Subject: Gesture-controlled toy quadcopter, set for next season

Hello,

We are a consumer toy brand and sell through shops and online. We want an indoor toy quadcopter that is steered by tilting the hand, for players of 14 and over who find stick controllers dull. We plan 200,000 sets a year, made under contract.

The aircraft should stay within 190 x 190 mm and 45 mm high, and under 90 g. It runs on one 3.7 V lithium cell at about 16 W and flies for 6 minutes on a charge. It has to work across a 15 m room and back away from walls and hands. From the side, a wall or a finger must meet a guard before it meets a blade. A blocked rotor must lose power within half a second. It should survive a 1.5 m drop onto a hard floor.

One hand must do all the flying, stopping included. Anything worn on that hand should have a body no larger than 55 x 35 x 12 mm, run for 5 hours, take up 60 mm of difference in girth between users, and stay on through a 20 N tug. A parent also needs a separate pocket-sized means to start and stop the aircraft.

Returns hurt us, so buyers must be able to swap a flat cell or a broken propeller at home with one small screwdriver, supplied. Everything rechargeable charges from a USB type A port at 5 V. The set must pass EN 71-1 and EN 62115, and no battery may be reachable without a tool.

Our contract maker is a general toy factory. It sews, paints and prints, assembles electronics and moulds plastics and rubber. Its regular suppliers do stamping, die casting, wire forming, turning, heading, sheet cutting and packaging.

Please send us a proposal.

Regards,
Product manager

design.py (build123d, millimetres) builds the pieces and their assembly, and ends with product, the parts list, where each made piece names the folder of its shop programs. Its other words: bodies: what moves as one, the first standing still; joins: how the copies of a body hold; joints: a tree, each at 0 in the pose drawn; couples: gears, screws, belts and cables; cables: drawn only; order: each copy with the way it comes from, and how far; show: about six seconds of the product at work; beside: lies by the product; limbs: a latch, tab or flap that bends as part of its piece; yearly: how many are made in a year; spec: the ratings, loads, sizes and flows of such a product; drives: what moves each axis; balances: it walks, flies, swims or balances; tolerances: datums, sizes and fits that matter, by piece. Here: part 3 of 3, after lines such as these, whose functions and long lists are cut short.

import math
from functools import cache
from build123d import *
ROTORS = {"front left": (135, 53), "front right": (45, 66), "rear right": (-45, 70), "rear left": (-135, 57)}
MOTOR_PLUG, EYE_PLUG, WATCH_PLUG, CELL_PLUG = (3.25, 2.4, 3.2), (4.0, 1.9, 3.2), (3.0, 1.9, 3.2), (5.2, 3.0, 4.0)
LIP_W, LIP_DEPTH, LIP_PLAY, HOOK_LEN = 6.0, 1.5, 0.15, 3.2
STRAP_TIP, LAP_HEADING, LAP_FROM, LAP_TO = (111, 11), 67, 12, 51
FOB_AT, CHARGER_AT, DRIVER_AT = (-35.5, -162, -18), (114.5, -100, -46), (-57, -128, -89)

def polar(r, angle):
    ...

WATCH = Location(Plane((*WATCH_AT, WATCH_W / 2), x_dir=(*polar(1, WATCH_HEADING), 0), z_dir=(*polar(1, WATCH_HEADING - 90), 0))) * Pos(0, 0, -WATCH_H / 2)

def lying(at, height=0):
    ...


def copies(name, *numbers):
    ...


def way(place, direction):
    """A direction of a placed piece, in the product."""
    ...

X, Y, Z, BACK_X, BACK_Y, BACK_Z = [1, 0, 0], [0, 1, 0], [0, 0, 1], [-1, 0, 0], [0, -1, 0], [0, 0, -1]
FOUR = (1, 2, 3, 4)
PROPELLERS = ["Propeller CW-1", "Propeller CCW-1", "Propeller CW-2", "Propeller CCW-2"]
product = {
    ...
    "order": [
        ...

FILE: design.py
        {"group": "belly", "steps": [{"put": ["Belly-1"]}, {"put": ["Door insert-1", "End pad-1"], "from": BACK_Z, "travel": 12}, {"put": ["Infrared head-5"], "from": Z, "travel": 15}]},
        # The belly waits 30 off, with the pigtail passed through its window, while its head is plugged in
        {"put": ["Sensor plug-5"], "path": [[EYE_PLUG[2] + 0.2, 0, 0], [0, 0, -30]]},
        {"put": ["@belly"], "from": BACK_Z, "travel": 30},
        {"put": copies("Shell screw", *range(12, 20)), "from": BACK_Z, "travel": 30},
        {"group": "cell plug", "steps": [{"put": ["Cell socket-1"]}, {"put": ["Cell plug-1"], "from": Y, "travel": 6}]},
        {"put": ["@cell plug"], "from": BACK_Z, "travel": 15},
        {"put": ["Cell-1"], "from": BACK_Z, "travel": 25},
        {"group": "door", "steps": [{"put": ["Door-1"]}, {"put": ["Cell pad-1"], "from": Z, "travel": 5}]},
        {"put": ["@door"], "path": [[0, -LIP_DEPTH - 0.1, 0], [0, 0, -16]]},
        {"put": ["Door screw-1"], "from": BACK_Z, "travel": 20},
        {"put": PROPELLERS, "from": Z, "travel": 12},
        {"put": copies("Propeller screw", *FOUR), "from": Z, "travel": 10},
        {"group": "watch", "steps": [
            {"put": ["Watch case-1"]},
            {"group": "watch board", "steps": [
                {"put": ["Watch board-1"]},
                {"put": ["Charging socket-1", "Watch socket-1", "Sensor socket-6"], "from": way(WATCH, BACK_Z), "travel": 6},
                {"put": ["Watch plug-1"], "from": way(WATCH, X), "travel": 15},
                {"put": ["Sensor plug-6"], "from": way(WATCH, BACK_X), "travel": 15},
                {"put": ["Watch cell-1"], "from": way(WATCH, BACK_Z), "travel": 8}]},
            {"put": ["@watch board"], "from": way(WATCH, BACK_Z), "travel": 12},
            {"put": ["Holed strap-1"], "from": way(WATCH, BACK_Z), "travel": 20},
            {"put": ["Thumb strap-1"], "from": way(WATCH, BACK_Z), "travel": 20},
            {"put": ["Watch back-1"], "from": way(WATCH, BACK_Z), "travel": 12},
            {"put": copies("Shell screw", 20, 21, 22, 23), "from": way(WATCH, BACK_Z), "travel": 8},
            {"put": ["Stud plate-1"], "from": [*polar(1, LAP_HEADING - 90), 0], "travel": 8}]},
        {"put": ["@watch"], "from": Z, "travel": 40},
        {"group": "finger button", "steps": [
            {"put": ["Button housing-1"]},
            {"put": ["Finger switch-1", "Finger key-1"], "from": BACK_Y, "travel": 10},
            {"put": ["Finger strap-1"], "from": BACK_Y, "travel": 10},
            {"put": ["Button back-1"], "path": [[0, -5, 0], [0, 0, 20]]}]},
        {"put": ["@finger button"], "from": Y, "travel": 40},
        {"group": "remote", "steps": [
            {"put": ["Remote base-1"]},
            {"group": "remote board", "steps": [{"put": ["Remote board-1"]}, {"put": ["Infrared lamp-1"], "from": way(lying(FOB_AT), BACK_X), "travel": 8}]},
            {"put": ["@remote board"], "from": Z, "travel": 10},
            {"put": ["Remote top-1"], "from": Z, "travel": 10},
            {"put": copies("Remote screw", 1, 2, 3), "from": BACK_Z, "travel": 10}]},
        {"put": ["@remote"], "from": Z, "travel": 20},
        {"group": "spare cells", "steps": [
            {"put": ["Cell box-1"]},
            {"put": copies("Door insert", 2, 3), "from": Z, "travel": 12},
            {"put": [*copies("Cell", 2, 3), *copies("Cell plug", 2, 3)], "from": Z, "travel": 20},
            {"group": "cell lid", "steps": [{"put": ["Cell lid-1"]}, {"put": copies("Cell pad", 2, 3), "from": BACK_Z, "travel": 5}]},
            {"put": ["@cell lid"], "from": Z, "travel": 15},
            {"put": copies("Door screw", 2, 3), "from": Z, "travel": 10}]},
        {"put": ["@spare cells"], "from": Z, "travel": 20},
        {"put": ["Propeller CW-3"], "from": Z, "travel": 20},
        {"put": ["Propeller CCW-3"], "from": Z, "travel": 20},
        *[{"put": list(unit), "from": Z, "travel": 20} for unit in (("Charger-1", "Charger plug-1"), ("Lead USB grip-1", "Lead USB plug-1"), ("Lead barrel grip-1", "Lead barrel plug-1"), ("Screwdriver handle-1", "Screwdriver blade-1"))],
    ],
    "beside": ["Watch case-1", "Button housing-1", "Remote top-1", "Cell box-1", "Cell plug-2", "Cell plug-3", "Propeller CW-3", "Propeller CCW-3",
               "Charger-1", "Charger plug-1", "Lead USB grip-1", "Lead barrel grip-1", "Screwdriver handle-1", "Screwdriver blade-1"],
    "show": [{"move": dict(zip(ROTORS, turns)), "seconds": 1.3, "steady": True} for turns in ((360,) * 4, (1080,) * 4, (1620, 1620, 1980, 1980), (2520, 2160, 2520, 2880), (3420, 2700, 3420, 3420))],
    "spec": {"grams": 123, "volts": 3.7, "watts": 18, "run_hours": 0.1},
}
